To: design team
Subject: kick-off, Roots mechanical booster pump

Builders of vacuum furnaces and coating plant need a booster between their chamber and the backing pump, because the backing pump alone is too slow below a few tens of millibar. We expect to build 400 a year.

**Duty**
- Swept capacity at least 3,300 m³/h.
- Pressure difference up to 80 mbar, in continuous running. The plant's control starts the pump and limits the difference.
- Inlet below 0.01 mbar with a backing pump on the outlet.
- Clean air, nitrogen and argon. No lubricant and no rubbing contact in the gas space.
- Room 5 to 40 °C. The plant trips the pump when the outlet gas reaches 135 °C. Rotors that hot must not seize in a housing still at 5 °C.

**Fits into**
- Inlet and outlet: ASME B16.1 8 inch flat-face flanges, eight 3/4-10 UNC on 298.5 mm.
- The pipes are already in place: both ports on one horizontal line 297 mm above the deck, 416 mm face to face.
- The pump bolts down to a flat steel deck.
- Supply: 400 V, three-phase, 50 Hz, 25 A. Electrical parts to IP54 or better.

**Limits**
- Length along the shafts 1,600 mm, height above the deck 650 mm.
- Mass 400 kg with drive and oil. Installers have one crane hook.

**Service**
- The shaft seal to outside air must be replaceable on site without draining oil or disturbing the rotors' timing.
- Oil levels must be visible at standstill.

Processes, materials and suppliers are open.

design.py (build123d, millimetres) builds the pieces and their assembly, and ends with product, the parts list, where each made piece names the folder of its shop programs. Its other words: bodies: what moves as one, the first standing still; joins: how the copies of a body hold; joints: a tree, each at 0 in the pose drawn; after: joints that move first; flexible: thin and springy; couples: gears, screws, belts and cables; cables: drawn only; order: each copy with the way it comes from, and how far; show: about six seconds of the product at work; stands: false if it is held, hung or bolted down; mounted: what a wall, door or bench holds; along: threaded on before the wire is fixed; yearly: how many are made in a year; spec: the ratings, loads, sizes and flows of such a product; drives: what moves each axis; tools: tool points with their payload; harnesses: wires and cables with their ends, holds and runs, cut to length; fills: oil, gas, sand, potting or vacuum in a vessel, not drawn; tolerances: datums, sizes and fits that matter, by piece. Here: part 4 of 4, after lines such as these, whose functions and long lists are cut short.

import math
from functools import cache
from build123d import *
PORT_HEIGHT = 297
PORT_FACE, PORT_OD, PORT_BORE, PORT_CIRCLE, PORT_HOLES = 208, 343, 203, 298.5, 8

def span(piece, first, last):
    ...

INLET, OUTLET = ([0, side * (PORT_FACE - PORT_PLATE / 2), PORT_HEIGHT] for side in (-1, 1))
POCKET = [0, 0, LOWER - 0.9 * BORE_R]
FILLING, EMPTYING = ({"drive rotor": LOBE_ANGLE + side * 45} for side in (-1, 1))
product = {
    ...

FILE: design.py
    "spec": {
        "grams": 363000,
        "volts": 400, "watts": 11000, "ip": 55, "rpm": 2930,  # the motor's rating; its watts are those at the shaft
        # this pressure is reached at the inlet, and only with a backing pump on the outlet
        "vacuum": ["Housing-1", "End plate-1", "End plate-2", "Gear cover-1", "Drive cover-1", "Seal carrier-1"], "mbar": 0.001, "range_c": [5, 135],
        "wetted": ["Housing-1", "End plate-1", "End plate-2", "Rotor-1", "Rotor-2", *span("Core plug", 1, 8), *span("Seal sleeve", 1, 4),
                   *span("Labyrinth bush", 1, 4), *span("Lip seal", 1, 4), *span("Joint O-ring", 1, 2), *span("Gauge plug", 1, 2)],
        "meets": ["air", "N2", "Ar"],
        # the gas goes round in the pockets between lobes and bore, which open to the inlet and then to the outlet, never to both;
        # a shut pocket still leaks through its running gaps, and the bar is that of the air outside
        "flows": [{"of": "vacuum", "bar": 1, "in": INLET, "out": OUTLET},
                  {"of": "vacuum", "bar": 1, "in": INLET, "out": POCKET, "open": FILLING, "shut": EMPTYING},
                  {"of": "vacuum", "bar": 1, "in": POCKET, "out": OUTLET, "open": EMPTYING, "shut": FILLING}],
        "loads": [{"joint": "drive rotor", "newton_metres": 36}, *[{"in": copy, "bar": 1} for copy in ("Housing-1", "Gear cover-1", "Drive cover-1")]],
        # ASME B16.1 class 125, 8 inch: a flat face with eight holes 3/4-10 UNC, named by its bolt circle
        "mates": [["Housing-1", "PCD 298.5", [0, side * PORT_FACE, PORT_HEIGHT], [0, side, 0]] for side in (-1, 1)],
    },
}
